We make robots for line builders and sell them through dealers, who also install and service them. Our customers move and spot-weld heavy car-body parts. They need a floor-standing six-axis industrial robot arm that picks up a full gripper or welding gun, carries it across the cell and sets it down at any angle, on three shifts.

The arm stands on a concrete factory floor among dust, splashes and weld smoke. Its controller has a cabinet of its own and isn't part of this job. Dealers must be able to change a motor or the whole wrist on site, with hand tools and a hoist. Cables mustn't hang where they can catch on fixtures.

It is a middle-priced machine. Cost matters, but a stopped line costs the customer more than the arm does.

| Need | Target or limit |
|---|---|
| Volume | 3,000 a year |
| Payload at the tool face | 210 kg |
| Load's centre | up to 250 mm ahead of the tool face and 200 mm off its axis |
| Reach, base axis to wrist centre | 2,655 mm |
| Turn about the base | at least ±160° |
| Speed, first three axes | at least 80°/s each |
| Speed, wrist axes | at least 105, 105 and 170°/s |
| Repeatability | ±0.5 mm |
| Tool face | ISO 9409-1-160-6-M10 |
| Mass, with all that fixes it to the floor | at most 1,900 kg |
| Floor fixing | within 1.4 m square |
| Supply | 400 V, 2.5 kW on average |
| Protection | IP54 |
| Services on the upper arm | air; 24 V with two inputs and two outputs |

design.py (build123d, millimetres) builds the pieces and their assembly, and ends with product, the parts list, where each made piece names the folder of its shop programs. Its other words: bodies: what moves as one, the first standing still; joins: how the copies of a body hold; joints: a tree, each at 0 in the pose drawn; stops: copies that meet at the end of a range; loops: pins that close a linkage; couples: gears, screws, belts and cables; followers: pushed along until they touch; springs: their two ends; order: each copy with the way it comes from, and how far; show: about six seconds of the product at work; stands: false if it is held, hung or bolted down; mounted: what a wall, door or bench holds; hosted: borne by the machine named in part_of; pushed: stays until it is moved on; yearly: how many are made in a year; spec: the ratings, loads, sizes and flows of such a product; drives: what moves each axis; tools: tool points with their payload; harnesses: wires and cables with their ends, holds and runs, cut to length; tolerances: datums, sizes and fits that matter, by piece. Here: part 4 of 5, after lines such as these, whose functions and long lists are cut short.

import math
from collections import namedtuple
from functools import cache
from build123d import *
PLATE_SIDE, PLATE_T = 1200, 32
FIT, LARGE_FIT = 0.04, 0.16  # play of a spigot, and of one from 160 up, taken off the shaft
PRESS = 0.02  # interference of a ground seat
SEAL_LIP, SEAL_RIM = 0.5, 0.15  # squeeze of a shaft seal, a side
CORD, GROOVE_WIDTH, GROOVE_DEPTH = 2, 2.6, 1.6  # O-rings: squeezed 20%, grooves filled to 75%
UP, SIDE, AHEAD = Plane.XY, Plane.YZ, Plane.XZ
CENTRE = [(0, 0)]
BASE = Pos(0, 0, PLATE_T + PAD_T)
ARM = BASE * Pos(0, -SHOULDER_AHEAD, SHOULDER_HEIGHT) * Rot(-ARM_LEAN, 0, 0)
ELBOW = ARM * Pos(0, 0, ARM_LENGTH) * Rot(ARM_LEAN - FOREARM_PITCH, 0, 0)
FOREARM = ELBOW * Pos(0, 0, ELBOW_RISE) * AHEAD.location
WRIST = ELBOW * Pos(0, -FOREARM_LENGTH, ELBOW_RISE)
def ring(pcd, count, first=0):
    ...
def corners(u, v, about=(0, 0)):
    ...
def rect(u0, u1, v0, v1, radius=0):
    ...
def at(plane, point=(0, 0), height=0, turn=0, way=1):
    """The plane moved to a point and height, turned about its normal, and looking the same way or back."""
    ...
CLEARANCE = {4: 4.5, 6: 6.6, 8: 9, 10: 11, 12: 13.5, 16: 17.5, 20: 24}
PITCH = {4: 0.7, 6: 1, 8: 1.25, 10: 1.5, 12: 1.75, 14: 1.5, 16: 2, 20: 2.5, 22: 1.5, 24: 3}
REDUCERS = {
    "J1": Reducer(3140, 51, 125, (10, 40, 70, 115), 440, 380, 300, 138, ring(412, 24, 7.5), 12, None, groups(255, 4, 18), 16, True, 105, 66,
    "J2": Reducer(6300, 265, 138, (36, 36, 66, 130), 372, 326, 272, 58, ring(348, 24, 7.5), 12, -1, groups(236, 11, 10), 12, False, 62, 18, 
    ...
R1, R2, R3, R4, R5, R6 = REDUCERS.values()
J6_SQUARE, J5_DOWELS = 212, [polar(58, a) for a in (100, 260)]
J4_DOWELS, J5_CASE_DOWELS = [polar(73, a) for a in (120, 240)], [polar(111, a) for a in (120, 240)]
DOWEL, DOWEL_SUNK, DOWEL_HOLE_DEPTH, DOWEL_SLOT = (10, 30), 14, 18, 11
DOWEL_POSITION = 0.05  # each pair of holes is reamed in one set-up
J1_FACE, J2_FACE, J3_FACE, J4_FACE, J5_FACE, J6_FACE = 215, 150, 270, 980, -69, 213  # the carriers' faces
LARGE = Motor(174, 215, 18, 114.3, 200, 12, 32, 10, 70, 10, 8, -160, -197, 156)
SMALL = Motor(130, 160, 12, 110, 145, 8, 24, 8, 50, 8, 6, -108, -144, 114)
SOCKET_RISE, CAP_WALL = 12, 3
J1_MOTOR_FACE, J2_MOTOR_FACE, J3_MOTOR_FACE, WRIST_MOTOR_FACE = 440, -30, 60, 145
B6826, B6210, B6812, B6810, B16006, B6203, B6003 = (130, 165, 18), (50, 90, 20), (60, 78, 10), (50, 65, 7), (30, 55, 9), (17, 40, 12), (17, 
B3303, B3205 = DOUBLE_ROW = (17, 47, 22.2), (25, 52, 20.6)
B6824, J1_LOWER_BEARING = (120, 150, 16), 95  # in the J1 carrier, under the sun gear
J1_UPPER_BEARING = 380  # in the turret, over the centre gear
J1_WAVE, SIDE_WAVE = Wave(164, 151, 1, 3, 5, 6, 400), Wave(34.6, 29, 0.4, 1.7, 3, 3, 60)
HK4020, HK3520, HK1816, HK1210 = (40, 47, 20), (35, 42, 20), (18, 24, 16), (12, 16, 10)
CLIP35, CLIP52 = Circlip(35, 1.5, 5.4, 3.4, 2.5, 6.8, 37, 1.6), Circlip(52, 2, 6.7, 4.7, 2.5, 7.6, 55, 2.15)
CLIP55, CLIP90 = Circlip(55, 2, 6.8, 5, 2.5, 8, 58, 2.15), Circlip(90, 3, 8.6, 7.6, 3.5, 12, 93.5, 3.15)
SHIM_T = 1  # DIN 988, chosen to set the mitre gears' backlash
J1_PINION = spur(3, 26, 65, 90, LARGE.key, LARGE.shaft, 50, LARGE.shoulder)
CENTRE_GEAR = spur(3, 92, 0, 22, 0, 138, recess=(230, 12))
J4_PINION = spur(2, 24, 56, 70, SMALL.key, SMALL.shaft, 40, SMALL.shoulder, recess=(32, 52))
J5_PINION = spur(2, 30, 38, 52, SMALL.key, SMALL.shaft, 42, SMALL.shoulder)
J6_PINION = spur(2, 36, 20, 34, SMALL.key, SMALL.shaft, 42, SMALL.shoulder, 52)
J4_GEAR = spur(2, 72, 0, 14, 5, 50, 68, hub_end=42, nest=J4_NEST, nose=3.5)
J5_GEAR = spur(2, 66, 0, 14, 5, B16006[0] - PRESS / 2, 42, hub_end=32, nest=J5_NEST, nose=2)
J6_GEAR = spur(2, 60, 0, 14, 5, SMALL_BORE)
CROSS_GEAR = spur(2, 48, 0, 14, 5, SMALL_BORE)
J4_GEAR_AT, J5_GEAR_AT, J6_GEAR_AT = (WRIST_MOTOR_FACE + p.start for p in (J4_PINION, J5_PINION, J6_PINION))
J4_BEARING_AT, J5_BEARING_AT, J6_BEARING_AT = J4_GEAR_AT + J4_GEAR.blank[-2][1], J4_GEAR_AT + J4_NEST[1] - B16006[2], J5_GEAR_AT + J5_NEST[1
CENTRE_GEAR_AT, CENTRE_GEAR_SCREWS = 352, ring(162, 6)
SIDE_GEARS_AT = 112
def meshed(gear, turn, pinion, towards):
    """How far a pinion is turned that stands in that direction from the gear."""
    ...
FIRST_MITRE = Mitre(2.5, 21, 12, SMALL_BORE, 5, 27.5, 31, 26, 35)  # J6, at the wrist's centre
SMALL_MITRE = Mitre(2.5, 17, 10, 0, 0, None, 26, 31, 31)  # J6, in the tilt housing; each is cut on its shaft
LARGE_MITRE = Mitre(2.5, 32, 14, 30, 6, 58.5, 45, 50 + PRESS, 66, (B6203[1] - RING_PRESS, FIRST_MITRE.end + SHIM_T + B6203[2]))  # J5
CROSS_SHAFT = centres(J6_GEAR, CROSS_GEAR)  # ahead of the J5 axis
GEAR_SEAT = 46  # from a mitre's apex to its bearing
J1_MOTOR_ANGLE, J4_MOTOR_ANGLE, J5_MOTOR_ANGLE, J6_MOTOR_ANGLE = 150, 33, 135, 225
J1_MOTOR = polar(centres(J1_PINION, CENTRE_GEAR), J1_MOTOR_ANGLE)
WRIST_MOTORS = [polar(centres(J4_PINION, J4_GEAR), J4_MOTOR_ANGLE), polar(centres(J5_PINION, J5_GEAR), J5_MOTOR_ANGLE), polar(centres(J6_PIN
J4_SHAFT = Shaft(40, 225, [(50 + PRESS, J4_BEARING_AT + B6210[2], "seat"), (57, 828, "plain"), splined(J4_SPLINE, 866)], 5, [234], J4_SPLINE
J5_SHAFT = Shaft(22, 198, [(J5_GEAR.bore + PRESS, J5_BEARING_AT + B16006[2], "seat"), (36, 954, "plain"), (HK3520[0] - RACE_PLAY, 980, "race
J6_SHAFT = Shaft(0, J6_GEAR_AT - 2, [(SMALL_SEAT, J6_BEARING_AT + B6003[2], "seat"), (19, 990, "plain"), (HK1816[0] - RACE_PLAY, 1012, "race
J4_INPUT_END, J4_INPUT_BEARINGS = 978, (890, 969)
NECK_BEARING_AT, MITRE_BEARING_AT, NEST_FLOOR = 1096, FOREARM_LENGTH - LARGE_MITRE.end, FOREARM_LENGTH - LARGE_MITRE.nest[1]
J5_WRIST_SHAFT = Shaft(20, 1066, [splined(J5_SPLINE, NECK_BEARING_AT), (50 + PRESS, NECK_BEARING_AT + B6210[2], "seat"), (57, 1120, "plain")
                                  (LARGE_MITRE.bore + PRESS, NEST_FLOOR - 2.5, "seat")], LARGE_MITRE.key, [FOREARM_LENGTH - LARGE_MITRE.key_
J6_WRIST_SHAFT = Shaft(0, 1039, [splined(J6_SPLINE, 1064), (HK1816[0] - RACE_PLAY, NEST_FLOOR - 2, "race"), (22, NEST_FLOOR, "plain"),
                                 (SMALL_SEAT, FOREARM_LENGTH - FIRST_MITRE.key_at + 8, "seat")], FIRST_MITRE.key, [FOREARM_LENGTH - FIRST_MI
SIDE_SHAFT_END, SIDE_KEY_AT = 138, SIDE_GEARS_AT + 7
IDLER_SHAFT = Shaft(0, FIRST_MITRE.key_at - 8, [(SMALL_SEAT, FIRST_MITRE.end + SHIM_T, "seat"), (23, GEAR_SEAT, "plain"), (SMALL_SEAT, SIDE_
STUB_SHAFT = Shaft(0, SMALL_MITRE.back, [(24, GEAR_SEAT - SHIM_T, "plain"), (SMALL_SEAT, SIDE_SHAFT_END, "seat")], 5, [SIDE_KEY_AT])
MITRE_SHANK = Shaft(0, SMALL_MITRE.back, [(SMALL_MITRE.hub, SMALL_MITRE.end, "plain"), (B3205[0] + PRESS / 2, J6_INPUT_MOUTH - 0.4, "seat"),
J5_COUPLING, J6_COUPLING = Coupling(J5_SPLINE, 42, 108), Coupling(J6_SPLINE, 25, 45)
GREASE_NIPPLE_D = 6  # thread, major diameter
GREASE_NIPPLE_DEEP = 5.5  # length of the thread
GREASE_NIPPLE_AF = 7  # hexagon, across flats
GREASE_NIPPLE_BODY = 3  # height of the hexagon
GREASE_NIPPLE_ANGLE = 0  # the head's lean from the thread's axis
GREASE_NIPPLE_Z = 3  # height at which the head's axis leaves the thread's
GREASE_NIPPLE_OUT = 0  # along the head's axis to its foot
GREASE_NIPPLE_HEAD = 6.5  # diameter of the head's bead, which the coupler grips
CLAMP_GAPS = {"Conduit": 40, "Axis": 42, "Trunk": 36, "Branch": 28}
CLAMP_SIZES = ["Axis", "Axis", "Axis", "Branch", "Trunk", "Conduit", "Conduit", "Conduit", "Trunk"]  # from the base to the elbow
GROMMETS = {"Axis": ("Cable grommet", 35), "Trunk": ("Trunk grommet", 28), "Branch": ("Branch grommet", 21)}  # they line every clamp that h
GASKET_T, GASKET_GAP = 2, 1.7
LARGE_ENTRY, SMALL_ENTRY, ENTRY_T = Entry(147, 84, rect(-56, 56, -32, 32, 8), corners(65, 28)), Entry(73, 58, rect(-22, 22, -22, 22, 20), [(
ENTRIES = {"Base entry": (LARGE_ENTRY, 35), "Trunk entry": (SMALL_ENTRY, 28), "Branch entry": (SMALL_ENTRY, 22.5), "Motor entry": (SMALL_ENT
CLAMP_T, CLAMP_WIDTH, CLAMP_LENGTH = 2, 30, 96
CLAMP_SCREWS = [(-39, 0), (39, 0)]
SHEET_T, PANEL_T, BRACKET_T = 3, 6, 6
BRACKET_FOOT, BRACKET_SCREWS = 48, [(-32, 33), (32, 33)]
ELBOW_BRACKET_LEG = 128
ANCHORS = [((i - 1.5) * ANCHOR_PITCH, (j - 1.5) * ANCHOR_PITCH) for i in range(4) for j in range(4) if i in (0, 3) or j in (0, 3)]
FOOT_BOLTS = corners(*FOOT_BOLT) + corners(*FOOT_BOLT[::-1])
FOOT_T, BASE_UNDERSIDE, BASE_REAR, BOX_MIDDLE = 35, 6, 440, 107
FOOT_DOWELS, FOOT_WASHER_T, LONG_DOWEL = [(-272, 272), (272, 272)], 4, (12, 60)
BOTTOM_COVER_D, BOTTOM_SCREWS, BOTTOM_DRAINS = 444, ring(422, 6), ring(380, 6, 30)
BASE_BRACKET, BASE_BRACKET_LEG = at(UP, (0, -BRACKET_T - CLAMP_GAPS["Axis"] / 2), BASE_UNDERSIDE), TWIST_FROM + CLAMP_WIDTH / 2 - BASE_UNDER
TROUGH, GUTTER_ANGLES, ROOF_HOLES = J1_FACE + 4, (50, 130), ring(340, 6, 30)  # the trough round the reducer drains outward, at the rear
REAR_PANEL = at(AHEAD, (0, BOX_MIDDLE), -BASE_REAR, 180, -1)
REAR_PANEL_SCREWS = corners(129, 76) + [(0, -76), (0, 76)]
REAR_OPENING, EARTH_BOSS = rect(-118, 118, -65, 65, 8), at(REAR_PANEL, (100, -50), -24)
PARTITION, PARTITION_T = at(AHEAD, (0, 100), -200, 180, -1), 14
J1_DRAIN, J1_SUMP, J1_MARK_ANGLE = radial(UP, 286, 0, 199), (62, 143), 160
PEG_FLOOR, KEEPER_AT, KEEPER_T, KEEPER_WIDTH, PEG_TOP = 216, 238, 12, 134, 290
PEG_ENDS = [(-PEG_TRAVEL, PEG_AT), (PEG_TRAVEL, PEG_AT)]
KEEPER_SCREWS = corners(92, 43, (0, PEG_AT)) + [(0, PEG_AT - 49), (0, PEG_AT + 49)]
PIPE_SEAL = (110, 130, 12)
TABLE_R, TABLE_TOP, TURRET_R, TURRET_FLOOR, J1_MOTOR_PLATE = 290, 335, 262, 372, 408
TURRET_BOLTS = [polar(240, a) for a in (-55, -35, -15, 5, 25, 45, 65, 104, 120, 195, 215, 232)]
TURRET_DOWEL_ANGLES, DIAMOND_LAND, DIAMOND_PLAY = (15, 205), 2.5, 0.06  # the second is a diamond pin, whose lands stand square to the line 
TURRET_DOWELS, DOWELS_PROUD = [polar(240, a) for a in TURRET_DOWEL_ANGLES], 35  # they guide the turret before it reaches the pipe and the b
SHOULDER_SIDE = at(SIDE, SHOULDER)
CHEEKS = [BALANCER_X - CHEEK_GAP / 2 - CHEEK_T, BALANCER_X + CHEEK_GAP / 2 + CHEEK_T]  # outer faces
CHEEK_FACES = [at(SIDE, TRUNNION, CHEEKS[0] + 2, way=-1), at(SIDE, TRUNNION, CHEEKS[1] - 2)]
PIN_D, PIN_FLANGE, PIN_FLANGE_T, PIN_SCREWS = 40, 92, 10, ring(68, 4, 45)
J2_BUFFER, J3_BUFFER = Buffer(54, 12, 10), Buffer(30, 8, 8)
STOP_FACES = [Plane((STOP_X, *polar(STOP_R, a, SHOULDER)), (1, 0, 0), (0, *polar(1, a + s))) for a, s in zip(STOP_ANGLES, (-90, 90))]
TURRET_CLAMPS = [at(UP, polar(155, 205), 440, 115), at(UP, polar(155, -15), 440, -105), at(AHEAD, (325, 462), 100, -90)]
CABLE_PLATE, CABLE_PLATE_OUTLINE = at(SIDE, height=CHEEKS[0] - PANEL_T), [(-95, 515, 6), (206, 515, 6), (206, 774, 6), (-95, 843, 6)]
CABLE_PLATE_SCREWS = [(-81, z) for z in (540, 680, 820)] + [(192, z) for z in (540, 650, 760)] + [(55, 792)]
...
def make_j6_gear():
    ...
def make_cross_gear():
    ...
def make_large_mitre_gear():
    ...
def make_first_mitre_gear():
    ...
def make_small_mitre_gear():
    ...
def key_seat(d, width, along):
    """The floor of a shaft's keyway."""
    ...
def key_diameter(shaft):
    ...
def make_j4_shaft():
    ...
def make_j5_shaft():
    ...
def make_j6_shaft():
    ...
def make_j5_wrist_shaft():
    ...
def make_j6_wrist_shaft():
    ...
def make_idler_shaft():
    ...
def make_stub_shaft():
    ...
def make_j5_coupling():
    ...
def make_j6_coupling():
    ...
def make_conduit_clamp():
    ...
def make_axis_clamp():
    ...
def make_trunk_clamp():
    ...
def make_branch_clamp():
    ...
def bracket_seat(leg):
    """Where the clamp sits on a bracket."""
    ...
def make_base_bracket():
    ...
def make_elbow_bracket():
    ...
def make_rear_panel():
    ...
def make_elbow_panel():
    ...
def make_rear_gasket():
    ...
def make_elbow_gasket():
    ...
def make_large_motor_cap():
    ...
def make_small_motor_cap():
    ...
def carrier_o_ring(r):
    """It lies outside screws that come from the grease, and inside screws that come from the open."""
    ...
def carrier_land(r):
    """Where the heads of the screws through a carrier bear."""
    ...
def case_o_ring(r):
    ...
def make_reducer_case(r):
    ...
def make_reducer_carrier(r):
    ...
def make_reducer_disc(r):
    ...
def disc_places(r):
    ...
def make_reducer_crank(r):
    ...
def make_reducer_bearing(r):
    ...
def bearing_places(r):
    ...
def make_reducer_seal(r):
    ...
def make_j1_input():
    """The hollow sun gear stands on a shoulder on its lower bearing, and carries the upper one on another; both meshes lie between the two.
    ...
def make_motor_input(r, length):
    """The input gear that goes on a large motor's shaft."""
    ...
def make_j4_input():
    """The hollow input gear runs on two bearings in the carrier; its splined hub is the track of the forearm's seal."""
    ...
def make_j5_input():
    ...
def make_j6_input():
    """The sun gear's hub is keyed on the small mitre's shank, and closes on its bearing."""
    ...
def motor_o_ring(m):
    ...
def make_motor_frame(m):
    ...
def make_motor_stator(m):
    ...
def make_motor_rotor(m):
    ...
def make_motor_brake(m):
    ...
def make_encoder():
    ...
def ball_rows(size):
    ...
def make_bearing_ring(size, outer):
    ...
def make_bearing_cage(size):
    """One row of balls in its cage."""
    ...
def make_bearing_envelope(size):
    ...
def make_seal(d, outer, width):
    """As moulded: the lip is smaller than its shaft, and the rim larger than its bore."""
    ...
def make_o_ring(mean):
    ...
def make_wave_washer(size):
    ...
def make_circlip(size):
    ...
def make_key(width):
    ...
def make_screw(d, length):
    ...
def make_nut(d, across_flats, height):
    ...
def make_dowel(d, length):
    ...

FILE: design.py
def make_diamond_pin(d, length):
    with BuildPart() as pin:
        add(make_dowel(d, length))
        with BuildSketch():
            Circle(d)
            half = [(DIAMOND_LAND / 2, -d / 2), (0.4 * d, 0), (DIAMOND_LAND / 2, d / 2)]
            Polygon(*half, *[(-x, -y) for x, y in half], align=None, mode=Mode.SUBTRACT)
        extrude(amount=DOWELS_PROUD, mode=Mode.SUBTRACT)
        remove(disc(UP, 2 * d, 0, DOWELS_PROUD, d - DIAMOND_PLAY))
    return pin.part


def make_set_screw(d, length):
    with BuildPart() as screw:
        add(disc(UP, d, -length, 0))
        remove(slab(hexagon(d / 2), UP, -4, 0))
    return screw.part


def make_grommet(size):
    half = CLAMP_GAPS[size] / 2 + SEAL_RIM
    with BuildPart() as grommet:
        add(slab(rect(-half, half, -half, half, 3), AHEAD, -CLAMP_WIDTH / 2, CLAMP_WIDTH / 2))
        add([slab(rect(-half - 2, half + 2, -half, half + 2, 3), AHEAD, s * CLAMP_WIDTH / 2, s * (CLAMP_WIDTH / 2 + 3)) for s in (-1, 1)])  # lips over the clamp's edges
        holes(AHEAD, CENTRE, GROMMETS[size][1], -CLAMP_WIDTH, CLAMP_WIDTH)
    return grommet.part


def make_entry(size, bore):
    with BuildPart() as frame:
        add(slab(rect(-size.length / 2, size.length / 2, -size.width / 2, size.width / 2, 5), UP, 0, ENTRY_T, edge=1))
        holes(UP, CENTRE, bore, 0, ENTRY_T)
        holes(UP, size.screws, CLEARANCE[4], 0, ENTRY_T)
    return frame.part


def make_grease_nipple():
    lean = math.radians(GREASE_NIPPLE_ANGLE)
    along = (math.sin(lean), 0, math.cos(lean))
    with BuildPart() as nipple:
        Cylinder(GREASE_NIPPLE_D / 2, GREASE_NIPPLE_DEEP, align=(Align.CENTER, Align.CENTER, Align.MAX))
        chamfer(nipple.edges().group_by(Axis.Z)[0], 0.6)
        with BuildSketch():
            RegularPolygon(GREASE_NIPPLE_AF / 2, 6, major_radius=False, rotation=30)  # a flat faces +x
        extrude(amount=GREASE_NIPPLE_BODY)
        with BuildSketch(Plane(origin=(0, 0, GREASE_NIPPLE_Z), x_dir=(along[2], 0, -along[0]), z_dir=(0, -1, 0))):  # half the head
            f = GREASE_NIPPLE_OUT
            Polygon((0, 0), (3, 0), (3, f), (2.45, f + 1.4), (2.45, f + 2.8), (GREASE_NIPPLE_HEAD / 2, f + 3.8), (GREASE_NIPPLE_HEAD / 2, f + 4.9), (1.6, f + 7.5), (0, f + 7.5), align=None)
        revolve(axis=Axis((0, 0, GREASE_NIPPLE_Z), along))
        with Locations(Plane(origin=(0, 0, GREASE_NIPPLE_Z), x_dir=(along[2], 0, -along[0]), z_dir=along).offset(GREASE_NIPPLE_OUT + 7.5)):
            Cylinder(1, 1, mode=Mode.SUBTRACT)
            with Locations((0, 0, -0.9)):
                Sphere(0.9)  # the ball that closes it
        with Locations((0, 0, -GREASE_NIPPLE_DEEP)):
            Cylinder(1.25, GREASE_NIPPLE_DEEP + GREASE_NIPPLE_Z, align=(Align.CENTER, Align.CENTER, Align.MIN), mode=Mode.SUBTRACT)
    return nipple.part


def make_grease_plug():
    with BuildPart() as plug:
        add(turned([(0, -12), (5, -12), (5, 0), (9, 0), (9, 4, 1), (0, 4)]))
        remove(slab(hexagon(5), UP, -2, 4))
    return plug.part


def make_buffer(size):
    return turned([(0, -12), (size.thread / 2, -12), (size.thread / 2, 0), (size.d / 2, 0), (size.d / 2 - 1, size.t, 3), (0, size.t)])


def make_bulkhead(thread, across_flats, nose, bore):
    """A socket or air union that screws into a panel."""
    with BuildPart() as part:
        extrude(outline(hexagon(across_flats)), 5)
        add(disc(UP, thread, -14, nose))
        holes(UP, CENTRE, bore, nose, -14 if bore < 10 else 6)
    return part.part


def make_socket(size):
    half = size.body / 2
    with BuildPart() as socket:
        extrude(outline(rect(-size.flange / 2, size.flange / 2, -21.5, 21.5, 4)), 5)
        add(slab(rect(-half, half, -17, 17, 3), UP, -12, 28))
        remove(slab(rect(3 - half, half - 3, -14, 14, 2), UP, 14, 28))
        holes(UP, corners(size.screws / 2, 16), CLEARANCE[4], 0, 5)
    return socket.part


def make_battery_case():
    with BuildPart() as case:
        extrude(outline(rect(-42, 42, -49, 49, 5)), 5)
        add(slab(rect(-36, 36, -36, 36, 8), UP, -44, 21.5))
        holes(UP, corners(17.3, 17.3), 33.6, -40, 21.5)
        holes(UP, corners(30, 43), CLEARANCE[4], 0, 5)
    return case.part


def make_battery_lid():
    return slab(rect(-36, 36, -36, 36, 8), UP, 21.5, 26, edge=3)


# ================================================================ places
def place(frame, plane, point=(0, 0), height=0, turn=0, way=1):
    return frame * at(plane, point, height, turn, way).location


REDUCER_AT = {
    "J1": place(BASE, UP, height=J1_FACE),
    "J2": place(ARM, ARM_J2, height=J2_FACE, way=-1),
    "J3": place(ARM, ARM_J3, height=J3_FACE, way=-1),
    "J4": place(FOREARM, UP, height=J4_FACE, turn=J4_TURN, way=-1),
    "J5": place(WRIST, SIDE, height=J5_FACE, way=-1),
    "J6": place(WRIST, AHEAD, height=J6_FACE, way=-1),
}
CASE_AT = {**REDUCER_AT, "J3": place(ELBOW, SIDE, height=J3_FACE, way=-1)}
MOTOR_AT = [
    place(BASE, UP, J1_MOTOR, J1_MOTOR_FACE, 0, -1),
    place(BASE, SHOULDER_SIDE, height=J2_MOTOR_FACE, turn=180),
    place(ELBOW, SIDE, height=J3_MOTOR_FACE, turn=180),
    *[place(FOREARM, UP, p, WRIST_MOTOR_FACE, turn) for p, turn in zip(WRIST_MOTORS, (180, 90, 90))],
]
MOTORS = [LARGE] * 3 + [SMALL] * 3
CAP_AT = [place(p, UP, height=-m.length, way=-1) for p, m in zip(MOTOR_AT, MOTORS)]

# Each gear is turned so that its teeth stand in its mate's gaps.
J5_SHAFT_TURN, IDLER_TURN = 180, 180 / FIRST_MITRE.teeth
CROSS_TURN = meshed(J6_GEAR, IDLER_TURN, CROSS_GEAR, 180)
ROTOR_AT = [
    place(BASE, UP, J1_MOTOR, J1_MOTOR_FACE, meshed(CENTRE_GEAR, 0, J1_PINION, J1_MOTOR_ANGLE), -1),
    *MOTOR_AT[1:3],
    place(FOREARM, UP, WRIST_MOTORS[0], WRIST_MOTOR_FACE, meshed(J4_GEAR, 0, J4_PINION, J4_MOTOR_ANGLE)),
    place(FOREARM, UP, WRIST_MOTORS[1], WRIST_MOTOR_FACE, meshed(J5_GEAR, J5_SHAFT_TURN, J5_PINION, J5_MOTOR_ANGLE)),
    place(FOREARM, UP, WRIST_MOTORS[2], WRIST_MOTOR_FACE, meshed(J6_GEAR, 0, J6_PINION, J6_MOTOR_ANGLE)),
]
J5_SHAFT_AT = place(FOREARM, UP, turn=J5_SHAFT_TURN)
LARGE_MITRE_AT = [place(WRIST, AHEAD, turn=J5_SHAFT_TURN, way=-1), place(WRIST, SIDE, turn=180 / LARGE_MITRE.teeth, way=-1)]
STUB_AT = [place(WRIST, SIDE, turn=IDLER_TURN), place(WRIST, SIDE, CROSS[0], turn=CROSS_TURN)]
J6_INPUT_AT = place(WRIST, AHEAD, height=CROSS_SHAFT, turn=180 / SMALL_MITRE.teeth + 180 - CROSS_TURN)
FIRST_MITRE_AT = [place(WRIST, AHEAD, way=-1), STUB_AT[0]]


def key_places(frame, shaft):
    return [frame * key_seat(key_diameter(shaft), shaft.key, along).location for along in shaft.keys]


KEY_AT = {
    6: [*key_places(J5_SHAFT_AT, J5_WRIST_SHAFT), LARGE_MITRE_AT[1] * key_seat(LARGE_MITRE.bore, 6, LARGE_MITRE.key_at).location],
    5: [*key_places(FOREARM, J6_SHAFT), *key_places(FOREARM, J6_WRIST_SHAFT), *key_places(STUB_AT[0], IDLER_SHAFT), *key_places(STUB_AT[1], STUB_SHAFT),
        *key_places(J6_INPUT_AT, MITRE_SHANK), *key_places(FOREARM, J4_SHAFT), *key_places(J5_SHAFT_AT, J5_SHAFT)],
}
CUP_AT = [FOREARM * Pos(0, 0, z) for z in (J5_SHAFT.steps[-1][1] - HK1816[2] - 1, J5_WRIST_SHAFT.start + 1)]
BEARINGS = {
    "6826": (B6826, [place(BASE, UP, height=J1_UPPER_BEARING)]),
    "6210 2RS": (B6210, [place(FOREARM, UP, height=J4_BEARING_AT)]),  # its seals keep the gearbox's grease out of the forearm
    "16006 2RS": (B16006, [place(FOREARM, UP, height=J5_BEARING_AT)]),
    "6210": (B6210, [*[p * Pos(0, 0, GEAR_SEAT) for p in LARGE_MITRE_AT], place(FOREARM, UP, height=NECK_BEARING_AT)]),
    "6203": (B6203, [FIRST_MITRE_AT[0] * Pos(0, 0, FIRST_MITRE.end + SHIM_T)]),
    "6812": (B6812, [place(WRIST, SIDE, height=JOURNAL_BEARING_AT)]),
    "6003": (B6003, [place(FOREARM, UP, height=J6_BEARING_AT), *[p * Pos(0, 0, 128) for p in STUB_AT]]),
    "3303": (B3303, [p * Pos(0, 0, GEAR_SEAT) for p in STUB_AT]),
    "3205": (B3205, [place(WRIST, AHEAD, height=INPUT_BEARING_AT)]),
}
PIN_AT = [BASE * face.location for face in CHEEK_FACES] + [ARM * ROD_PIN_FACE.location]
EYE_AT = place(BALANCER, SIDE, (0, BALANCER_SPAN), turn=-90)
PIVOT_AT = [place(BALANCER, face, way=-1) for face in BOSS_FACES] + [place(EYE_AT, UP, height=s * EYE_WIDTH / 2, way=-s) for s in (-1, 1)]  # looking into each bearing's bore
BRACKET_AT = [BASE * BASE_BRACKET.location, ELBOW * ELBOW_BRACKET.location]
CLAMP_AT = [BRACKET_AT[0] * bracket_seat(BASE_BRACKET_LEG).location, *[place(BASE, CABLE_PLATE, p, PANEL_T) for p in LOOP_CLAMPS], *[BASE * seat.location for seat in TURRET_CLAMPS],
            *[ARM * seat.location for seat in ARM_CLAMPS], BRACKET_AT[1] * bracket_seat(ELBOW_BRACKET_LEG).location]
ENTRY_AT = dict(zip(ENTRIES, [BASE * PARTITION.location, *[ELBOW * seat.location for seat in BOX_ENTRIES]]))
REAR_AT, FRONT_AT = place(BASE, REAR_PANEL, height=GASKET_GAP + PANEL_T), place(ELBOW, ELBOW_PANEL, height=GASKET_GAP + PANEL_T)
EARTH_AT, LOCK_WASHER_T, LUG_T = BASE * EARTH_BOSS.location, 0.7, 1
J5_COVER_PLACE, FLANGE_AT = place(WRIST, SIDE, height=J5_COVER_AT, way=-1), place(WRIST, AHEAD, height=J6_FACE)


def cages(name):
    size, places = BEARINGS[name]
    cage = make_bearing_cage(size)
    return [p * Pos(0, 0, z) * cage for p in places for z in ball_rows(size)[2]]


def rings(name, outer):
    return each(BEARINGS[name][1], make_bearing_ring(BEARINGS[name][0], outer))


def each(places, piece):
    return [p * piece for p in places]


def inside(axis, places, make):
    return each([REDUCER_AT[axis] * p for p in places(REDUCERS[axis])], make(REDUCERS[axis]))


def clamp_places(size):
    return [p for p, s in zip(CLAMP_AT, CLAMP_SIZES) if s == size]


def grommets(size):
    return each([p * Pos(0, 0, CLAMP_GAPS[size] / 2) for p in clamp_places(size)], make_grommet(size))


def entry(name):
    return ENTRY_AT[name] * make_entry(*ENTRIES[name])


def crank_places(r):
    return [Pos(*p) for p in ring(2 * r.crank, 3)]


def heads(frame, points, height, way=1):
    return [place(frame, UP, p, height, 0, way) for p in points]


def case_heads(axis):
    r = REDUCERS[axis]
    return heads(CASE_AT[axis], r.case_holes, r.case[1] + r.case_screw + 1, -1)


def carrier_heads(axis):
    r = REDUCERS[axis]
    return heads(REDUCER_AT[axis], r.carrier_holes, carrier_land(r))


DOWEL_AT = [*heads(WRIST * SIDE.location, J5_DOWELS, J5_FACE + DOWEL_SUNK, -1), *heads(FOREARM, FOREARM_DOWEL, GEARBOX_FRONT - DOWEL_SUNK),
            *heads(REDUCER_AT["J4"], J4_DOWELS, -DOWEL_SUNK), *heads(WRIST * SIDE.location, J5_CASE_DOWELS, J5_SEAT + DOWEL_SUNK, -1)]
MOTOR_BODY = ["turret"] * 2 + ["forearm"] * 4
CLAMPS = [f"{size} clamp-{CLAMP_SIZES[:k].count(size)}" for k, size in enumerate(CLAMP_SIZES, 1)]
LINERS = [f"{GROMMETS[size][0]}-{CLAMP_SIZES[:k].count(size)}" if size in GROMMETS else None for k, size in enumerate(CLAMP_SIZES, 1)]
CLAMP_BODY, ENTRY_BODY = ["base"] + ["turret"] * 5 + ["arm"] * 2 + ["forearm"], ["base"] + ["forearm"] * 3
# Socket cap screws, class 12.9, set with thread locker: what they fasten, their size, their body and their places.
SCREWS = {
    "base": (20, 70, "base", heads(BASE, FOOT_BOLTS, FOOT_T + FOOT_WASHER_T)),
    "bottom cover": (6, 12, "base", heads(BASE, BOTTOM_SCREWS, BASE_UNDERSIDE - SHEET_T, -1)),
    "stop keeper": (10, 30, "base", heads(BASE, KEEPER_SCREWS, KEEPER_AT + KEEPER_T)),
    "J1 carrier": (16, 130, "base", carrier_heads("J1")),
    "table": (12, 60, "turret", heads(BASE, R1.case_holes, TABLE_TOP - 14)),
    "centre gear": (8, 20, "centre gear", heads(BASE, CENTRE_GEAR_SCREWS, CENTRE_GEAR_AT + 12)),
    "turret": (16, 60, "turret", heads(BASE, TURRET_BOLTS, TURRET_FLOOR - 2)),
    "J2 case": (12, 35, "turret", case_heads("J2")),
    "J2 hub": (12, 70, "arm", heads(ARM * ARM_J2.location, R2.carrier_holes, J2_HEADS)),
    "balancer cover": (10, 30, "balancer", heads(BALANCER, CASE_SCREWS, 345)),
    **{f"pin {k}": (6, 16, body, heads(p, PIN_SCREWS, 4)) for k, (p, body) in enumerate(zip(PIN_AT, ("turret", "turret", "arm")), 1)},
    "J3 case": (12, 40, "forearm", case_heads("J3")),
    "J3 hub": (12, 60, "arm", heads(ARM * ARM_J3.location, R3.carrier_holes, J3_HEADS)),
    "forearm": (12, 40, "forearm", heads(FOREARM, FOREARM_SCREWS, FOREARM_LAND + WASHER_T)),
    "J4 case": (10, 60, "forearm", case_heads("J4")),
    "wrist body": (10, 45, "wrist", heads(REDUCER_AT["J4"], R4.carrier_holes, -WRIST_FLANGE_T, -1)),
    "J5 carrier": (12, 100, "wrist", carrier_heads("J5")),
    "J5 cover": (10, 60, "tilt", heads(J5_COVER_PLACE, R5.case_holes, J5_LAND + J5_WASHER_T)),
    "side case": (8, 40, "tilt", heads(WRIST * SIDE.location, SIDE_CASE_SCREWS, 98)),
    "side cover": (6, 25, "tilt", heads(WRIST * SIDE.location, SIDE_COVER_SCREWS, SIDE_COVER_TOP - 6)),
    "J6 case": (8, 35, "tilt", case_heads("J6")),
    "tool flange": (10, 60, "flange", carrier_heads("J6")),
    **{f"J{k} motor": (m.screw, 35 if m is LARGE else 20, body, heads(p, ring(m.pcd, 4, 45), -m.flange, -1)) for k, (m, p, body) in enumerate(zip(MOTORS, MOTOR_AT, MOTOR_BODY), 1)},
    **{f"J{k} cap": (4, 10, body, heads(p, ring(m.cap_pcd, 4, 45), CAP_WALL)) for k, (m, p, body) in enumerate(zip(MOTORS, CAP_AT, MOTOR_BODY), 1)},
    **{f"J{k} pinion": (m.end_screw, 40 if m is LARGE else 20, f"J{k} rotor", heads(p, CENTRE, 94 if m is LARGE else 55)) for k, (m, p) in enumerate(zip(MOTORS, ROTOR_AT), 1)},
    **{f"clamp {k}": (6, 8 if k in (1, 2, 3, 9) else 10, body, heads(p, CLAMP_SCREWS, CLAMP_T)) for k, (p, body) in enumerate(zip(CLAMP_AT, CLAMP_BODY), 1)},
    **{name: (4, 25, body, heads(ENTRY_AT[name], size.screws, ENTRY_T)) for (name, (size, _)), body in zip(ENTRIES.items(), ENTRY_BODY)},
    "base bracket": (6, 10, "base", heads(BRACKET_AT[0], BRACKET_SCREWS, -SHEET_T, -1)),
    "cable plate": (8, 20, "turret", heads(BASE * CABLE_PLATE.location, CABLE_PLATE_SCREWS, 0, -1)),
    "cheek": (8, 12, "turret", heads(BASE * SIDE.location, CHEEK_SCREWS, CHEEKS[1])),
    "panel blanks": (4, 6, "forearm", heads(FRONT_AT, PANEL_BLANKS, 0)),
    "elbow bracket": (6, 12, "forearm", heads(BRACKET_AT[1], BRACKET_SCREWS, BRACKET_T)),
    "arm cover": (6, 12, "arm", heads(ARM * ARM_COVER.location, ARM_COVER_SCREWS, SHEET_T)),
    "rear panel": (6, 16, "base", heads(REAR_AT, REAR_PANEL_SCREWS, 0)),
    "elbow panel": (6, 16, "forearm", heads(FRONT_AT, ELBOW_PANEL_SCREWS, 0)),
    "earth": (6, 10, "base", heads(EARTH_AT, CENTRE, LOCK_WASHER_T + LUG_T)),
    "socket and battery": (4, 10, "base", heads(REAR_AT, SOCKET_SCREWS + BATTERY_SCREWS, 5)),
}


def screws(d, length):
    return [p * make_screw(d, length) for size in SCREWS.values() if size[:2] == (d, length) for p in size[3]]


def screw_names(job):
    d, length, _, places = SCREWS[job]
    before = sum(len(SCREWS[other][3]) for other in list(SCREWS)[:list(SCREWS).index(job)] if SCREWS[other][:2] == (d, length))
    return [f"Screw M{d}x{length}-{before + k + 1}" for k in range(len(places))]


if __name__ == "__main__":
    assembly = Compound(children=[
        Location() * make_floor_plate(),  # Floor plate-1
        *each([Pos(0, 0, PLATE_T) * Rot(0, 0, 45 + 90 * k) for k in range(4)], make_base_pad()),  # Base pad
        *each(heads(Location(), ANCHORS, 100), disc(UP, 20, -100, 0)),  # Anchor stud
        *each(heads(Location(), ANCHORS, PLATE_T), disc(UP, 37, 0, 3, 21)),  # Anchor washer
        *each(heads(Location(), ANCHORS, PLATE_T + 3), make_nut(20, 30, 18)),  # Anchor nut
        BASE * make_base(),  # Base-1
        *each(heads(BASE, FOOT_BOLTS, FOOT_T), disc(UP, 37, 0, FOOT_WASHER_T, 21)),  # Base washer
        BASE * Pos(0, 0, BASE_UNDERSIDE - SHEET_T) * make_bottom_cover(),  # Bottom cover-1
        BASE * make_cable_pipe(),  # Cable pipe-1
        BASE * Pos(*PEG_ENDS[1]) * make_stop_peg(),  # Stop peg-1
        BASE * Pos(0, 0, KEEPER_AT) * make_stop_keeper(),  # Stop keeper-1
        place(BASE, J1_DRAIN, height=-1) * make_set_screw(14, 10),  # Drain plug-1
        BASE * make_table(),  # Table-1
        BASE * make_turret(),  # Turret-1
        BASE * CABLE_PLATE.location * make_cable_plate(),  # Cable plate-1
        place(BASE, UP, height=414, way=-1) * make_seal(*PIPE_SEAL),  # Pipe seal-1
        BASE * Pos(0, 0, CENTRE_GEAR_AT) * make_centre_gear(),  # Centre gear-1
        *each([BASE * face.location for face in STOP_FACES], make_buffer(J2_BUFFER)),  # Buffer
        ARM * make_lower_arm(),  # Lower arm-1
        *each([ARM * face.location for face in J3_STOP_FACES], make_buffer(J3_BUFFER)),  # J3 buffer
        ARM * ARM_COVER.location * make_arm_cover(),  # Arm cover-1
        BALANCER * make_balancer_case(),  # Balancer case-1
        BALANCER * make_balancer_cover(),  # Balancer cover-1
        BALANCER * Pos(0, 0, WIPER_AT - ROD_BUSH[2] - 2) * disc(UP, ROD_BUSH[1] + 2 * PRESS, 0, ROD_BUSH[2], ROD_BUSH[0] + FIT),  # Rod bush-1
        BALANCER * Pos(0, 0, WIPER_AT) * make_seal(*ROD_WIPER),  # Rod wiper-1
        BALANCER * Pos(0, 0, PISTON_AT) * make_balancer_rod(),  # Balancer rod-1
        BALANCER * Pos(0, 0, PISTON_AT) * make_spring_plate(),  # Spring plate-1
        place(BALANCER, UP, height=PISTON_AT - PISTON_T, way=-1) * make_nut(ROD_THREAD, 36, NUT_H),  # Rod nut-1
        place(BALANCER, UP, height=PISTON_AT - PISTON_T - NUT_H, way=-1) * make_nut(ROD_THREAD, 36, LOCK_NUT_H),  # Rod lock nut-1
        BALANCER * Pos(0, 0, SPRING_AT) * make_outer_spring(),  # Outer spring-1
        BALANCER * Pos(0, 0, SPRING_AT + INNER_SPRING.step) * make_inner_spring(),  # Inner spring-1
        EYE_AT * make_rod_eye(),  # Rod eye-1
        EYE_AT * Pos(*EYE_CUTS["set screw thread"].points[0], ROD_THREAD / 2 + 16) * make_set_screw(8, 16),  # Eye set screw-1
        *each(PIN_AT[:2], make_trunnion_pin()),  # Trunnion pin
        PIN_AT[2] * make_eye_pin(),  # Eye pin-1
        *each([p * Pos(0, 0, CUP_SUNK) for p in PIVOT_AT], make_bearing_envelope(HK4020)),  # Needle bearing HK4020
        *each([place(p, UP, height=SEAL_SUNK + PIVOT_SEAL[2], way=-1) for p in PIVOT_AT], make_seal(*PIVOT_SEAL)),  # Pivot seal
        *each([place(p, UP, height=PIVOT_FLOOR, way=-1) for p in PIVOT_AT[:2]], disc(UP, THRUST_WASHER[1], 0, THRUST_WASHER[2], THRUST_WASHER[0])),  # Thrust washer
        ELBOW * make_elbow_casing(),  # Elbow casing-1
        FOREARM * make_forearm(),  # Forearm-1

        *each(heads(FOREARM, FOREARM_SCREWS, FOREARM_LAND), disc(UP, 24, 0, WASHER_T, 13)),  # Forearm washer
        FOREARM * Pos(0, 0, FOREARM_SEAL_AT) * make_seal(*FOREARM_SEAL),  # Forearm seal-1
        WRIST * make_wrist_body(),  # Wrist body-1
        WRIST * make_tilt_housing(),  # Tilt housing-1
        WRIST * make_side_case(),  # Side case-1
        WRIST * make_side_cover(),  # Side cover-1
        J5_COVER_PLACE * make_j5_cover(),  # J5 cover-1
        *each(heads(J5_COVER_PLACE, R5.case_holes, J5_LAND), disc(UP, 20, 0, J5_WASHER_T, 10.5)),  # J5 washer
        FLANGE_AT * make_tool_flange(),  # Tool flange-1
        FLANGE_AT * Pos(0, 0, FLANGE_T - 16) * disc(UP, 40 + 2 * SEAL_RIM, 0, 7),  # Flange cap-1
        *each(heads(FLANGE_AT, FLANGE_PLUGS, FLANGE_T - 9) + [place(FOREARM, FOREARM_PLUG, height=-1), place(WRIST, SIDE, SIDE_PLUG, SIDE_COVER_TOP - 1), place(BASE, J2_DRAIN, height=-1)], make_set_screw(10, 10)),  # Flush plug
        *each(heads(BASE, ROOF_HOLES, TROUGH - 1) + heads(ELBOW * AHEAD.location, BOX_PLUGS, BOX_REAR + 1, -1), make_set_screw(10, 10)),  # Flush plug
        ROTOR_AT[0] * make_j1_pinion(),  # J1 pinion-1
        ROTOR_AT[3] * make_j4_pinion(),  # J4 pinion-1
        ROTOR_AT[4] * make_j5_pinion(),  # J5 pinion-1
        ROTOR_AT[5] * make_j6_pinion(),  # J6 pinion-1
        FOREARM * Pos(0, 0, J4_GEAR_AT) * make_j4_gear(),  # J4 gear-1
        J5_SHAFT_AT * Pos(0, 0, J5_GEAR_AT) * make_j5_gear(),  # J5 gear-1
        *each([FOREARM * Pos(0, 0, J6_GEAR_AT), STUB_AT[0] * Pos(0, 0, SIDE_GEARS_AT)], make_j6_gear()),  # J6 gear
        STUB_AT[1] * Pos(0, 0, SIDE_GEARS_AT) * make_cross_gear(),  # Cross gear-1
        *each(LARGE_MITRE_AT, make_large_mitre_gear()),  # Large mitre gear
        *each(FIRST_MITRE_AT, make_first_mitre_gear()),  # First mitre gear
        J6_INPUT_AT * make_small_mitre_gear(),  # Small mitre gear-1
        FOREARM * make_j4_shaft(),  # J4 shaft-1
        J5_SHAFT_AT * make_j5_shaft(),  # J5 shaft-1
        FOREARM * make_j6_shaft(),  # J6 shaft-1
        J5_SHAFT_AT * make_j5_wrist_shaft(),  # J5 wrist shaft-1
        FOREARM * make_j6_wrist_shaft(),  # J6 wrist shaft-1
        J5_SHAFT_AT * Pos(0, 0, J5_WRIST_SHAFT.steps[0][1] - J5_COUPLING.length) * make_j5_coupling(),  # J5 coupling-1
        FOREARM * Pos(0, 0, J6_WRIST_SHAFT.steps[0][1] - J6_COUPLING.length) * make_j6_coupling(),  # J6 coupling-1
        STUB_AT[0] * make_idler_shaft(),  # Idler shaft-1
        STUB_AT[1] * make_stub_shaft(),  # Stub shaft-1
        *each([FOREARM * Pos(0, 0, z) for z in (NECK_BEARING_AT + B6210[2], NECK_CLIP_AT)], make_bearing_spacer()),  # Bearing spacer
        *each([p * Pos(0, 0, GEAR_SEAT + B3303[2]) for p in STUB_AT], make_gear_sleeve()),  # Gear sleeve
        FOREARM * Pos(0, 0, J6_GEAR_AT + J6_GEAR.end) * make_thrust_ring(),  # Thrust ring-1
        *each([*[p * Pos(0, 0, FIRST_MITRE.end) for p in FIRST_MITRE_AT], STUB_AT[1] * Pos(0, 0, GEAR_SEAT - SHIM_T)], disc(UP, 24, 0, SHIM_T, 17.1)),  # Shim
        J6_INPUT_AT * Pos(0, 0, SMALL_MITRE.end) * disc(UP, 35, 0, SHIM_T, 25.1),  # J6 input shim-1
        *each([p * Pos(0, 0, LARGE_MITRE.back) for p in LARGE_MITRE_AT], disc(UP, 62, 0, SHIM_T, 50.1)),  # Large shim
        place(WRIST, AHEAD, height=CIRCLIP_AT) * make_circlip(CLIP52),  # Circlip-1
        *each(heads(FOREARM, CENTRE, J4_BEARING_AT, -1) + heads(FOREARM, CENTRE, NECK_CLIP_AT, -1), make_circlip(CLIP90)),  # Large circlip
        place(FOREARM, UP, height=J5_BEARING_AT, way=-1) * make_circlip(CLIP55),  # J4 gear circlip-1
        place(FOREARM, UP, height=J6_BEARING_AT, way=-1) * make_circlip(CLIP35),  # J5 gear circlip-1
        *each(KEY_AT[6], make_key(6)),  # Key 6x6
        *each(KEY_AT[5], make_key(5)),  # Key 5x5
        place(WRIST, SIDE, height=SIDE_SEAL_AT) * make_seal(*SIDE_SEAL),  # Side case seal-1
        FOREARM * Pos(0, 0, J4_INPUT_END - HK3520[2] - 1) * make_bearing_envelope(HK3520),  # Needle bearing HK3520-1
        *each(CUP_AT, make_bearing_envelope(HK1816)),  # Needle bearing HK1816
        BASE * Pos(0, 0, J1_UPPER_BEARING + B6826[2]) * make_wave_washer(J1_WAVE),  # J1 wave washer-1
        *each([p * Pos(0, 0, SIDE_SHAFT_END) for p in STUB_AT], make_wave_washer(SIDE_WAVE)),  # Side wave washer
        *rings("6826", True),  # Bearing 6826 outer
        *rings("6826", False),  # Bearing 6826 inner
        *cages("6826"),  # Bearing 6826 balls
        *rings("6210 2RS", True),  # Bearing 6210 2RS outer
        *rings("6210 2RS", False),  # Bearing 6210 2RS inner
        *cages("6210 2RS"),  # Bearing 6210 2RS balls
        *rings("6210", True),  # Bearing 6210 outer
        *rings("6210", False),  # Bearing 6210 inner
        *cages("6210"),  # Bearing 6210 balls
        *rings("6812", True),  # Bearing 6812 outer
        *rings("6812", False),  # Bearing 6812 inner
        *cages("6812"),  # Bearing 6812 balls
        *rings("6003", True),  # Bearing 6003 outer
        *rings("6003", False),  # Bearing 6003 inner
        *cages("6003"),  # Bearing 6003 balls
        *rings("3303", True),  # Bearing 3303 outer
        *rings("3303", False),  # Bearing 3303 inner
        *cages("3303"),  # Bearing 3303 balls
        *rings("3205", True),  # Bearing 3205 outer
        *rings("3205", False),  # Bearing 3205 inner
        *cages("3205"),  # Bearing 3205 balls
        *rings("6203", True),  # Bearing 6203 outer
        *rings("6203", False),  # Bearing 6203 inner
        *cages("6203"),  # Bearing 6203 balls
        *rings("16006 2RS", True),  # Bearing 16006 2RS outer
        *rings("16006 2RS", False),  # Bearing 16006 2RS inner
        *cages("16006 2RS"),  # Bearing 16006 2RS balls
        CASE_AT["J1"] * make_reducer_case(R1),  # J1 case-1
        REDUCER_AT["J1"] * make_reducer_carrier(R1),  # J1 carrier-1
        *inside("J1", disc_places, make_reducer_disc),  # J1 disc
        *inside("J1", crank_places, make_reducer_crank),  # J1 crank
        *inside("J1", bearing_places, make_reducer_bearing),  # J1 main bearing
        REDUCER_AT["J1"] * Pos(0, 0, R1.case[0]) * make_reducer_seal(R1),  # J1 seal-1
        REDUCER_AT["J1"] * Pos(0, 0, GROOVE_DEPTH / 2) * make_o_ring(carrier_o_ring(R1)),  # J1 O-ring-1
        CASE_AT["J1"] * Pos(0, 0, R1.case[2] - GROOVE_DEPTH / 2) * make_o_ring(case_o_ring(R1)),  # J1 case O-ring-1
        CASE_AT["J2"] * make_reducer_case(R2),  # J2 case-1
        REDUCER_AT["J2"] * make_reducer_carrier(R2),  # J2 carrier-1
        *inside("J2", disc_places, make_reducer_disc),  # J2 disc
        *inside("J2", crank_places, make_reducer_crank),  # J2 crank
        *inside("J2", bearing_places, make_reducer_bearing),  # J2 main bearing
        REDUCER_AT["J2"] * Pos(0, 0, R2.case[0]) * make_reducer_seal(R2),  # J2 seal-1
        REDUCER_AT["J2"] * Pos(0, 0, GROOVE_DEPTH / 2) * make_o_ring(carrier_o_ring(R2)),  # J2 O-ring-1
        CASE_AT["J2"] * Pos(0, 0, R2.case[2] - GROOVE_DEPTH / 2) * make_o_ring(case_o_ring(R2)),  # J2 case O-ring-1
        CASE_AT["J3"] * make_reducer_case(R3),  # J3 case-1
        REDUCER_AT["J3"] * make_reducer_carrier(R3),  # J3 carrier-1
        *inside("J3", disc_places, make_reducer_disc),  # J3 disc
        *inside("J3", crank_places, make_reducer_crank),  # J3 crank
        *inside("J3", bearing_places, make_reducer_bearing),  # J3 main bearing
        REDUCER_AT["J3"] * Pos(0, 0, R3.case[0]) * make_reducer_seal(R3),  # J3 seal-1
        REDUCER_AT["J3"] * Pos(0, 0, GROOVE_DEPTH / 2) * make_o_ring(carrier_o_ring(R3)),  # J3 O-ring-1
        CASE_AT["J3"] * Pos(0, 0, R3.case[2] - GROOVE_DEPTH / 2) * make_o_ring(case_o_ring(R3)),  # J3 case O-ring-1
        CASE_AT["J4"] * make_reducer_case(R4),  # J4 case-1
        REDUCER_AT["J4"] * make_reducer_carrier(R4),  # J4 carrier-1
        *inside("J4", disc_places, make_reducer_disc),  # J4 disc
        *inside("J4", crank_places, make_reducer_crank),  # J4 crank
        *inside("J4", bearing_places, make_reducer_bearing),  # J4 main bearing
        REDUCER_AT["J4"] * Pos(0, 0, R4.case[0]) * make_reducer_seal(R4),  # J4 seal-1
        REDUCER_AT["J4"] * Pos(0, 0, GROOVE_DEPTH / 2) * make_o_ring(carrier_o_ring(R4)),  # J4 O-ring-1
        CASE_AT["J4"] * Pos(0, 0, R4.case[2] - GROOVE_DEPTH / 2) * make_o_ring(case_o_ring(R4)),  # J4 case O-ring-1
        CASE_AT["J5"] * make_reducer_case(R5),  # J5 case-1
        REDUCER_AT["J5"] * make_reducer_carrier(R5),  # J5 carrier-1
        *inside("J5", disc_places, make_reducer_disc),  # J5 disc
        *inside("J5", crank_places, make_reducer_crank),  # J5 crank
        *inside("J5", bearing_places, make_reducer_bearing),  # J5 main bearing
        REDUCER_AT["J5"] * Pos(0, 0, R5.case[0]) * make_reducer_seal(R5),  # J5 seal-1
        REDUCER_AT["J5"] * Pos(0, 0, GROOVE_DEPTH / 2) * make_o_ring(carrier_o_ring(R5)),  # J5 O-ring-1
        CASE_AT["J5"] * Pos(0, 0, R5.case[2] - GROOVE_DEPTH / 2) * make_o_ring(case_o_ring(R5)),  # J5 case O-ring-1
        CASE_AT["J6"] * make_reducer_case(R6),  # J6 case-1
        REDUCER_AT["J6"] * make_reducer_carrier(R6),  # J6 carrier-1
        *inside("J6", disc_places, make_reducer_disc),  # J6 disc
        *inside("J6", crank_places, make_reducer_crank),  # J6 crank
        *inside("J6", bearing_places, make_reducer_bearing),  # J6 main bearing
        REDUCER_AT["J6"] * Pos(0, 0, R6.case[0]) * make_reducer_seal(R6),  # J6 seal-1
        REDUCER_AT["J6"] * Pos(0, 0, GROOVE_DEPTH / 2) * make_o_ring(carrier_o_ring(R6)),  # J6 O-ring-1
        CASE_AT["J6"] * Pos(0, 0, R6.case[2] - GROOVE_DEPTH / 2) * make_o_ring(case_o_ring(R6)),  # J6 case O-ring-1
        REDUCER_AT["J1"] * make_j1_input(),  # J1 input-1
        REDUCER_AT["J1"] * Pos(0, 0, J1_LOWER_BEARING) * make_bearing_envelope(B6824),  # J1 input bearing-1
        ROTOR_AT[1] * make_motor_input(R2, J2_FACE - J2_MOTOR_FACE),  # J2 input-1
        ROTOR_AT[2] * make_motor_input(R3, J3_FACE - J3_MOTOR_FACE),  # J3 input-1
        FOREARM * make_j4_input(),  # J4 input-1
        *each([FOREARM * Pos(0, 0, z) for z in J4_INPUT_BEARINGS], make_bearing_envelope(B6810)),  # J4 input bearing
        LARGE_MITRE_AT[1] * make_j5_input(),  # J5 input-1
        J5_COVER_PLACE * Pos(0, 0, J5_BOSS[0]) * make_bearing_envelope(HK1210),  # J5 input bearing-1
        J6_INPUT_AT * make_j6_input(),  # J6 input-1
        *each(MOTOR_AT[:3], make_motor_frame(LARGE)),  # Large motor frame
        *each(MOTOR_AT[:3], make_motor_stator(LARGE)),  # Large motor stator
        *each(ROTOR_AT[:3], make_motor_rotor(LARGE)),  # Large motor rotor
        *each(MOTOR_AT[:3], make_motor_brake(LARGE)),  # Large motor brake
        *each(CAP_AT[:3], make_encoder()),  # Large motor encoder
        *each(CAP_AT[:3], make_large_motor_cap()),  # Large motor cap
        *each([p * Pos(0, 0, -GROOVE_DEPTH / 2) for p in MOTOR_AT[:3]], make_o_ring(motor_o_ring(LARGE))),  # Large motor O-ring
        *each(MOTOR_AT[3:], make_motor_frame(SMALL)),  # Small motor frame
        *each(MOTOR_AT[3:], make_motor_stator(SMALL)),  # Small motor stator
        *each(ROTOR_AT[3:], make_motor_rotor(SMALL)),  # Small motor rotor
        *each(MOTOR_AT[3:], make_motor_brake(SMALL)),  # Small motor brake
        *each(CAP_AT[3:], make_encoder()),  # Small motor encoder
        *each(CAP_AT[3:], make_small_motor_cap()),  # Small motor cap
        *each([p * Pos(0, 0, -GROOVE_DEPTH / 2) for p in MOTOR_AT[3:]], make_o_ring(motor_o_ring(SMALL))),  # Small motor O-ring
        *each([p * Pos(0, 0, J1_PINION.end) for p in ROTOR_AT[:1]], disc(UP, 45, 0, 4, 9)),  # Large end washer
        *each([p * Pos(0, 0, J5_PINION.end) for p in ROTOR_AT[3:]], disc(UP, 30, 0, 3, 6.6)),  # Small end washer
        *each(DOWEL_AT, make_dowel(*DOWEL)),  # Dowel
        *each(heads(BASE, TURRET_DOWELS[:1], TABLE_TOP + DOWELS_PROUD, -1) + heads(BASE, FOOT_DOWELS, FOOT_T, -1), make_dowel(*LONG_DOWEL)),  # Long dowel
        place(BASE, UP, TURRET_DOWELS[1], TABLE_TOP + DOWELS_PROUD, sum(TURRET_DOWEL_ANGLES) / 2 - 90, -1) * make_diamond_pin(*LONG_DOWEL),  # Diamond pin
        *each([BASE * p.location for p in TURRET_NIPPLES] + [ELBOW * p.location for p in CASING_NIPPLES] + [p * Pos(0, 0, NIPPLE_SEAT) for p in PIN_AT], make_grease_nipple()),  # Grease nipple
        *each([ARM * p.location for p in ARM_PLUGS] + [J5_COVER_PLACE * Pos(0, 0, J5_BOSS[1]), BASE * TURRET_PLUG.location, ELBOW * GEARBOX_PLUG.location], make_grease_plug()),  # Grease plug
        *each(clamp_places("Conduit"), make_conduit_clamp()),  # Conduit clamp
        *each(clamp_places("Axis"), make_axis_clamp()),  # Axis clamp
        *grommets("Axis"),  # Cable grommet
        *grommets("Trunk"),  # Trunk grommet
        *grommets("Branch"),  # Branch grommet
        entry("Base entry"),  # Base entry-1
        entry("Trunk entry"),  # Trunk entry-1
        entry("Branch entry"),  # Branch entry-1
        entry("Motor entry"),  # Motor entry-1
        *each(clamp_places("Trunk"), make_trunk_clamp()),  # Trunk clamp
        *each(clamp_places("Branch"), make_branch_clamp()),  # Branch clamp
        BRACKET_AT[0] * make_base_bracket(),  # Base bracket-1
        BRACKET_AT[1] * make_elbow_bracket(),  # Elbow bracket-1
        REAR_AT * Pos(0, 0, -PANEL_T) * make_rear_panel(),  # Rear panel-1
        BASE * REAR_PANEL.location * make_rear_gasket(),  # Rear gasket-1
        FRONT_AT * Pos(0, 0, -PANEL_T) * make_elbow_panel(),  # Elbow panel-1
        ELBOW * ELBOW_PANEL.location * make_elbow_gasket(),  # Elbow gasket-1
        REAR_AT * Pos(*MAIN_SOCKET.at) * make_socket(MAIN_SOCKET),  # Main socket-1
        REAR_AT * Pos(*SIGNAL_SOCKET.at) * make_socket(SIGNAL_SOCKET),  # Signal socket-1
        REAR_AT * Pos(*BATTERY) * make_battery_case(),  # Battery case-1
        REAR_AT * Pos(*BATTERY) * make_battery_lid(),  # Battery lid-1
        *each(heads(REAR_AT, corners(17.3, 17.3, BATTERY), -40), disc(UP, 33.2, 0, 61.5)),  # Battery cell
        FRONT_AT * Pos(*TOOL_SOCKET) * make_bulkhead(22, 27, 18, 17),  # Tool socket-1
        *each([REAR_AT * Pos(*AIR_INLET), FRONT_AT * Pos(*AIR_OUTLET)], make_bulkhead(14, 19, 16, 8)),  # Air union
        EARTH_AT * disc(UP, 11, 0, LOCK_WASHER_T, 6.4),  # Earth lock washer-1
        *screws(4, 6),  # Screw M4x6
        *screws(4, 10),  # Screw M4x10
        *screws(4, 25),  # Screw M4x25
        *screws(6, 8),  # Screw M6x8
        *screws(6, 10),  # Screw M6x10
        *screws(6, 12),  # Screw M6x12
        *screws(6, 16),  # Screw M6x16
        *screws(6, 20),  # Screw M6x20
        *screws(6, 25),  # Screw M6x25
        *screws(8, 12),  # Screw M8x12
        *screws(8, 20),  # Screw M8x20
        *screws(8, 35),  # Screw M8x35
        *screws(8, 40),  # Screw M8x40
        *screws(10, 30),  # Screw M10x30
        *screws(10, 45),  # Screw M10x45
        *screws(10, 60),  # Screw M10x60
        *screws(12, 35),  # Screw M12x35
        *screws(12, 40),  # Screw M12x40
        *screws(12, 60),  # Screw M12x60
        *screws(12, 70),  # Screw M12x70
        *screws(12, 100),  # Screw M12x100
        *screws(16, 60),  # Screw M16x60
        *screws(16, 130),  # Screw M16x130
        *screws(20, 70),  # Screw M20x70
    ])


# ================================================================ product
YELLOW, GREY, BLACK, RED = "#f5cf14 paint", "#4c4e50 paint", "#1d1d20 paint", "#b3202a plastic"
BATTERY_BOX = "battery box with lid, 0.5 A resettable fuse and 4 D cells, 6 V"


def copies(name, count):
    return [f"{name}-{k + 1}" for k in range(count)]


def point(frame, x=0, y=0, z=0):
    return [round(c, 3) for c in (frame * Pos(x, y, z)).position]


def way(frame, x=0, y=0, z=1):
    return [round(c, 6) for c in ((frame * Pos(x, y, z)).position - frame.position).normalized()]


def made(material, finish, *names):
    return {name: {"folder": name.lower().replace(" ", "_"), "material": material, "finish": finish} for name in names}


def bought(name, finish="steel", material="steel", **more):
    return {"bought": name, "material": material, "finish": finish, **more}


def threads(points, d, start, end, male=False):
    return [{"male": male, "d": d, "pitch": PITCH[d], "from": [*p, start], "to": [*p, end]} for p in points]


def dowel_positions(plane, points, height):
    return [{"at": point(plane.location, *p, height), "size": "H7", "position": DOWEL_POSITION} for p in points]


def o_ring(mean):
    return bought(f"O-ring {mean - CORD:.0f} x {CORD}, NBR", "black rubber", "rubber NBR")


def reducer_pieces(axis, r):
    name = f"cycloidal reducer {r.rated} N m, {r.ratio}:1, with main bearings, seal and input gear"
    pieces = {f"{axis} {part}": bought(name) for part in ("carrier", "disc", "crank", "main bearing", "input") + ("input bearing",) * (r in (R1, R4, R5))}
    pieces[f"{axis} case"], pieces[f"{axis} seal"] = bought(name, BLACK), bought(name, "black rubber", "rubber NBR")
    if r.case_way is None:
        pieces[f"{axis} case"]["threads"] = threads(r.case_holes, r.case_screw, r.case[2], r.case[1])
        pieces[f"{axis} input"]["threads"] = threads(CENTRE_GEAR_SCREWS, 8, CENTRE_GEAR_AT - J1_FACE, CENTRE_GEAR_AT - J1_FACE - 10)
    if not r.bolt_through:
        pieces[f"{axis} carrier"]["threads"] = threads(r.carrier_holes, r.carrier_screw, 0, 25)
    pieces[f"{axis} O-ring"], pieces[f"{axis} case O-ring"] = o_ring(carrier_o_ring(r)), o_ring(case_o_ring(r))
    return pieces


def motor_pieces(size, m, name, grams):
    frame, stator, rotor, brake = grams
    return {
        f"{size} motor frame": bought(name, BLACK, grams=frame, threads=threads(ring(m.cap_pcd, 4, 45), 4, -m.length, 10 - m.length)),
        f"{size} motor stator": bought(name, "copper", grams=stator),
        f"{size} motor rotor": bought(name, grams=rotor, threads=threads(CENTRE, m.end_screw, m.tip, m.tip - 22)),
        f"{size} motor brake": bought(name, "zinc steel", grams=brake),
        f"{size} motor encoder": bought(name, "aluminium", "aluminium", grams=200),
        f"{size} motor O-ring": o_ring(motor_o_ring(m)),
    }


def reducer_core(axis):
    return [f"{axis} carrier-1", *copies(f"{axis} disc", 2), *copies(f"{axis} crank", 3)]


def reducer_shell(axis):
    return [f"{axis} case-1", f"{axis} seal-1", *copies(f"{axis} main bearing", 2)]


def motor(k, *parts):
    return [f"{'Large' if k < 4 else 'Small'} motor {part}-{(k - 1) % 3 + 1}" for part in parts]


def motor_shell(k):
    return motor(k, "frame", "stator", "brake", "encoder", "cap", "O-ring")


def bearing(name, k, *parts):
    rows = len(ball_rows(BEARINGS[name][0])[2])
    named = {"outer": [f"Bearing {name} outer-{k}"], "inner": [f"Bearing {name} inner-{k}"], "balls": [f"Bearing {name} balls-{rows * (k - 1) + r + 1}" for r in range(rows)]}
    return [copy for part in parts or named for copy in named[part]]


def hinge(name, on, frame, moves=None, **more):
    return {"name": name, "type": "hinge", "on": on, "moves": moves or name, "at": point(frame), "axis": way(frame), **more}


def couple(follows, drive, ratio, follower, driver, unit=False):
    return {"follows": follows, "drive": drive, "ratio": ratio, "between": [follower, driver], **({"unit": True} if unit else {})}


def put(names, frame, sign=1, travel=80):
    return {"put": [names] if isinstance(names, str) else names, "from": way(frame, z=sign), "travel": travel}


def fasten(job):
    _, length, _, places = SCREWS[job]
    return put(screw_names(job), places[0], travel=length + 20)


def fasten_round(job, frame, washers=None):
    """Screws that stand round a tube, or their washers, come in one by one, from the side."""
    _, length, _, places = SCREWS[job]
    outward = [way(frame, *tuple((frame.inverse() * p).position)[:2], 0) for p in places]
    return [{"put": [name], "path": [[(length + 24) * c for c in way(p)], [70 * c for c in out]]} for name, p, out in zip(washers or screw_names(job), places, outward)]


def group(name, first, *steps):
    return {"group": name, "steps": [{"put": [first] if isinstance(first, str) else first}, *steps]}


def fit_motor(k, *gear):
    """Cap, O-ring and pinion go on at the bench; then the motor is pushed into mesh."""
    frame = MOTOR_AT[k - 1]
    return [group(f"J{k} motor", motor(k, "frame", "stator", "brake", "encoder", "rotor"), put(motor(k, "cap"), frame, -1), fasten(f"J{k} cap"), put(motor(k, "O-ring"), frame),
                  *[put(name, frame) for name in gear], {**fasten(f"J{k} pinion"), "travel": 170}), put(f"@J{k} motor", frame, -1, 230), {**fasten(f"J{k} motor"), "travel": 250}]


def fit_reducer(axis, travel, *input_gear):
    """The case's O-ring is laid in its groove; then the reducer goes into its pilot."""
    frame = CASE_AT[axis]
    return [group(f"{axis} reducer", [*reducer_shell(axis), *reducer_core(axis), *input_gear], put(f"{axis} case O-ring-1", frame)), put(f"@{axis} reducer", frame, -1, travel), fasten(f"{axis} case")]


def fit_clamp(k):
    grommet = [put(LINERS[k - 1], CLAMP_AT[k - 1], travel=48)] if LINERS[k - 1] else []
    return [*grommet, put(CLAMPS[k - 1], CLAMP_AT[k - 1], travel=48), {**fasten(f"clamp {k}"), "travel": 58}]


def fit_entry(name):
    """The entry on the elbow box's roof slides in from the front, under the gearbox."""
    return [put(f"{name}-1", HAND if name == "Trunk entry" else ENTRY_AT[name], travel=100), {**fasten(name), "travel": 30}]


def fit_pivot(k, *first):
    return [put(f"{name}-{k}", PIVOT_AT[k - 1], -1) for name in (*first, "Needle bearing HK4020", "Pivot seal")]


ACROSS, HAND = WRIST * SIDE.location, WRIST * AHEAD.location
BODIES = {
    "base": [],
    "stop peg": ["Stop peg-1"],
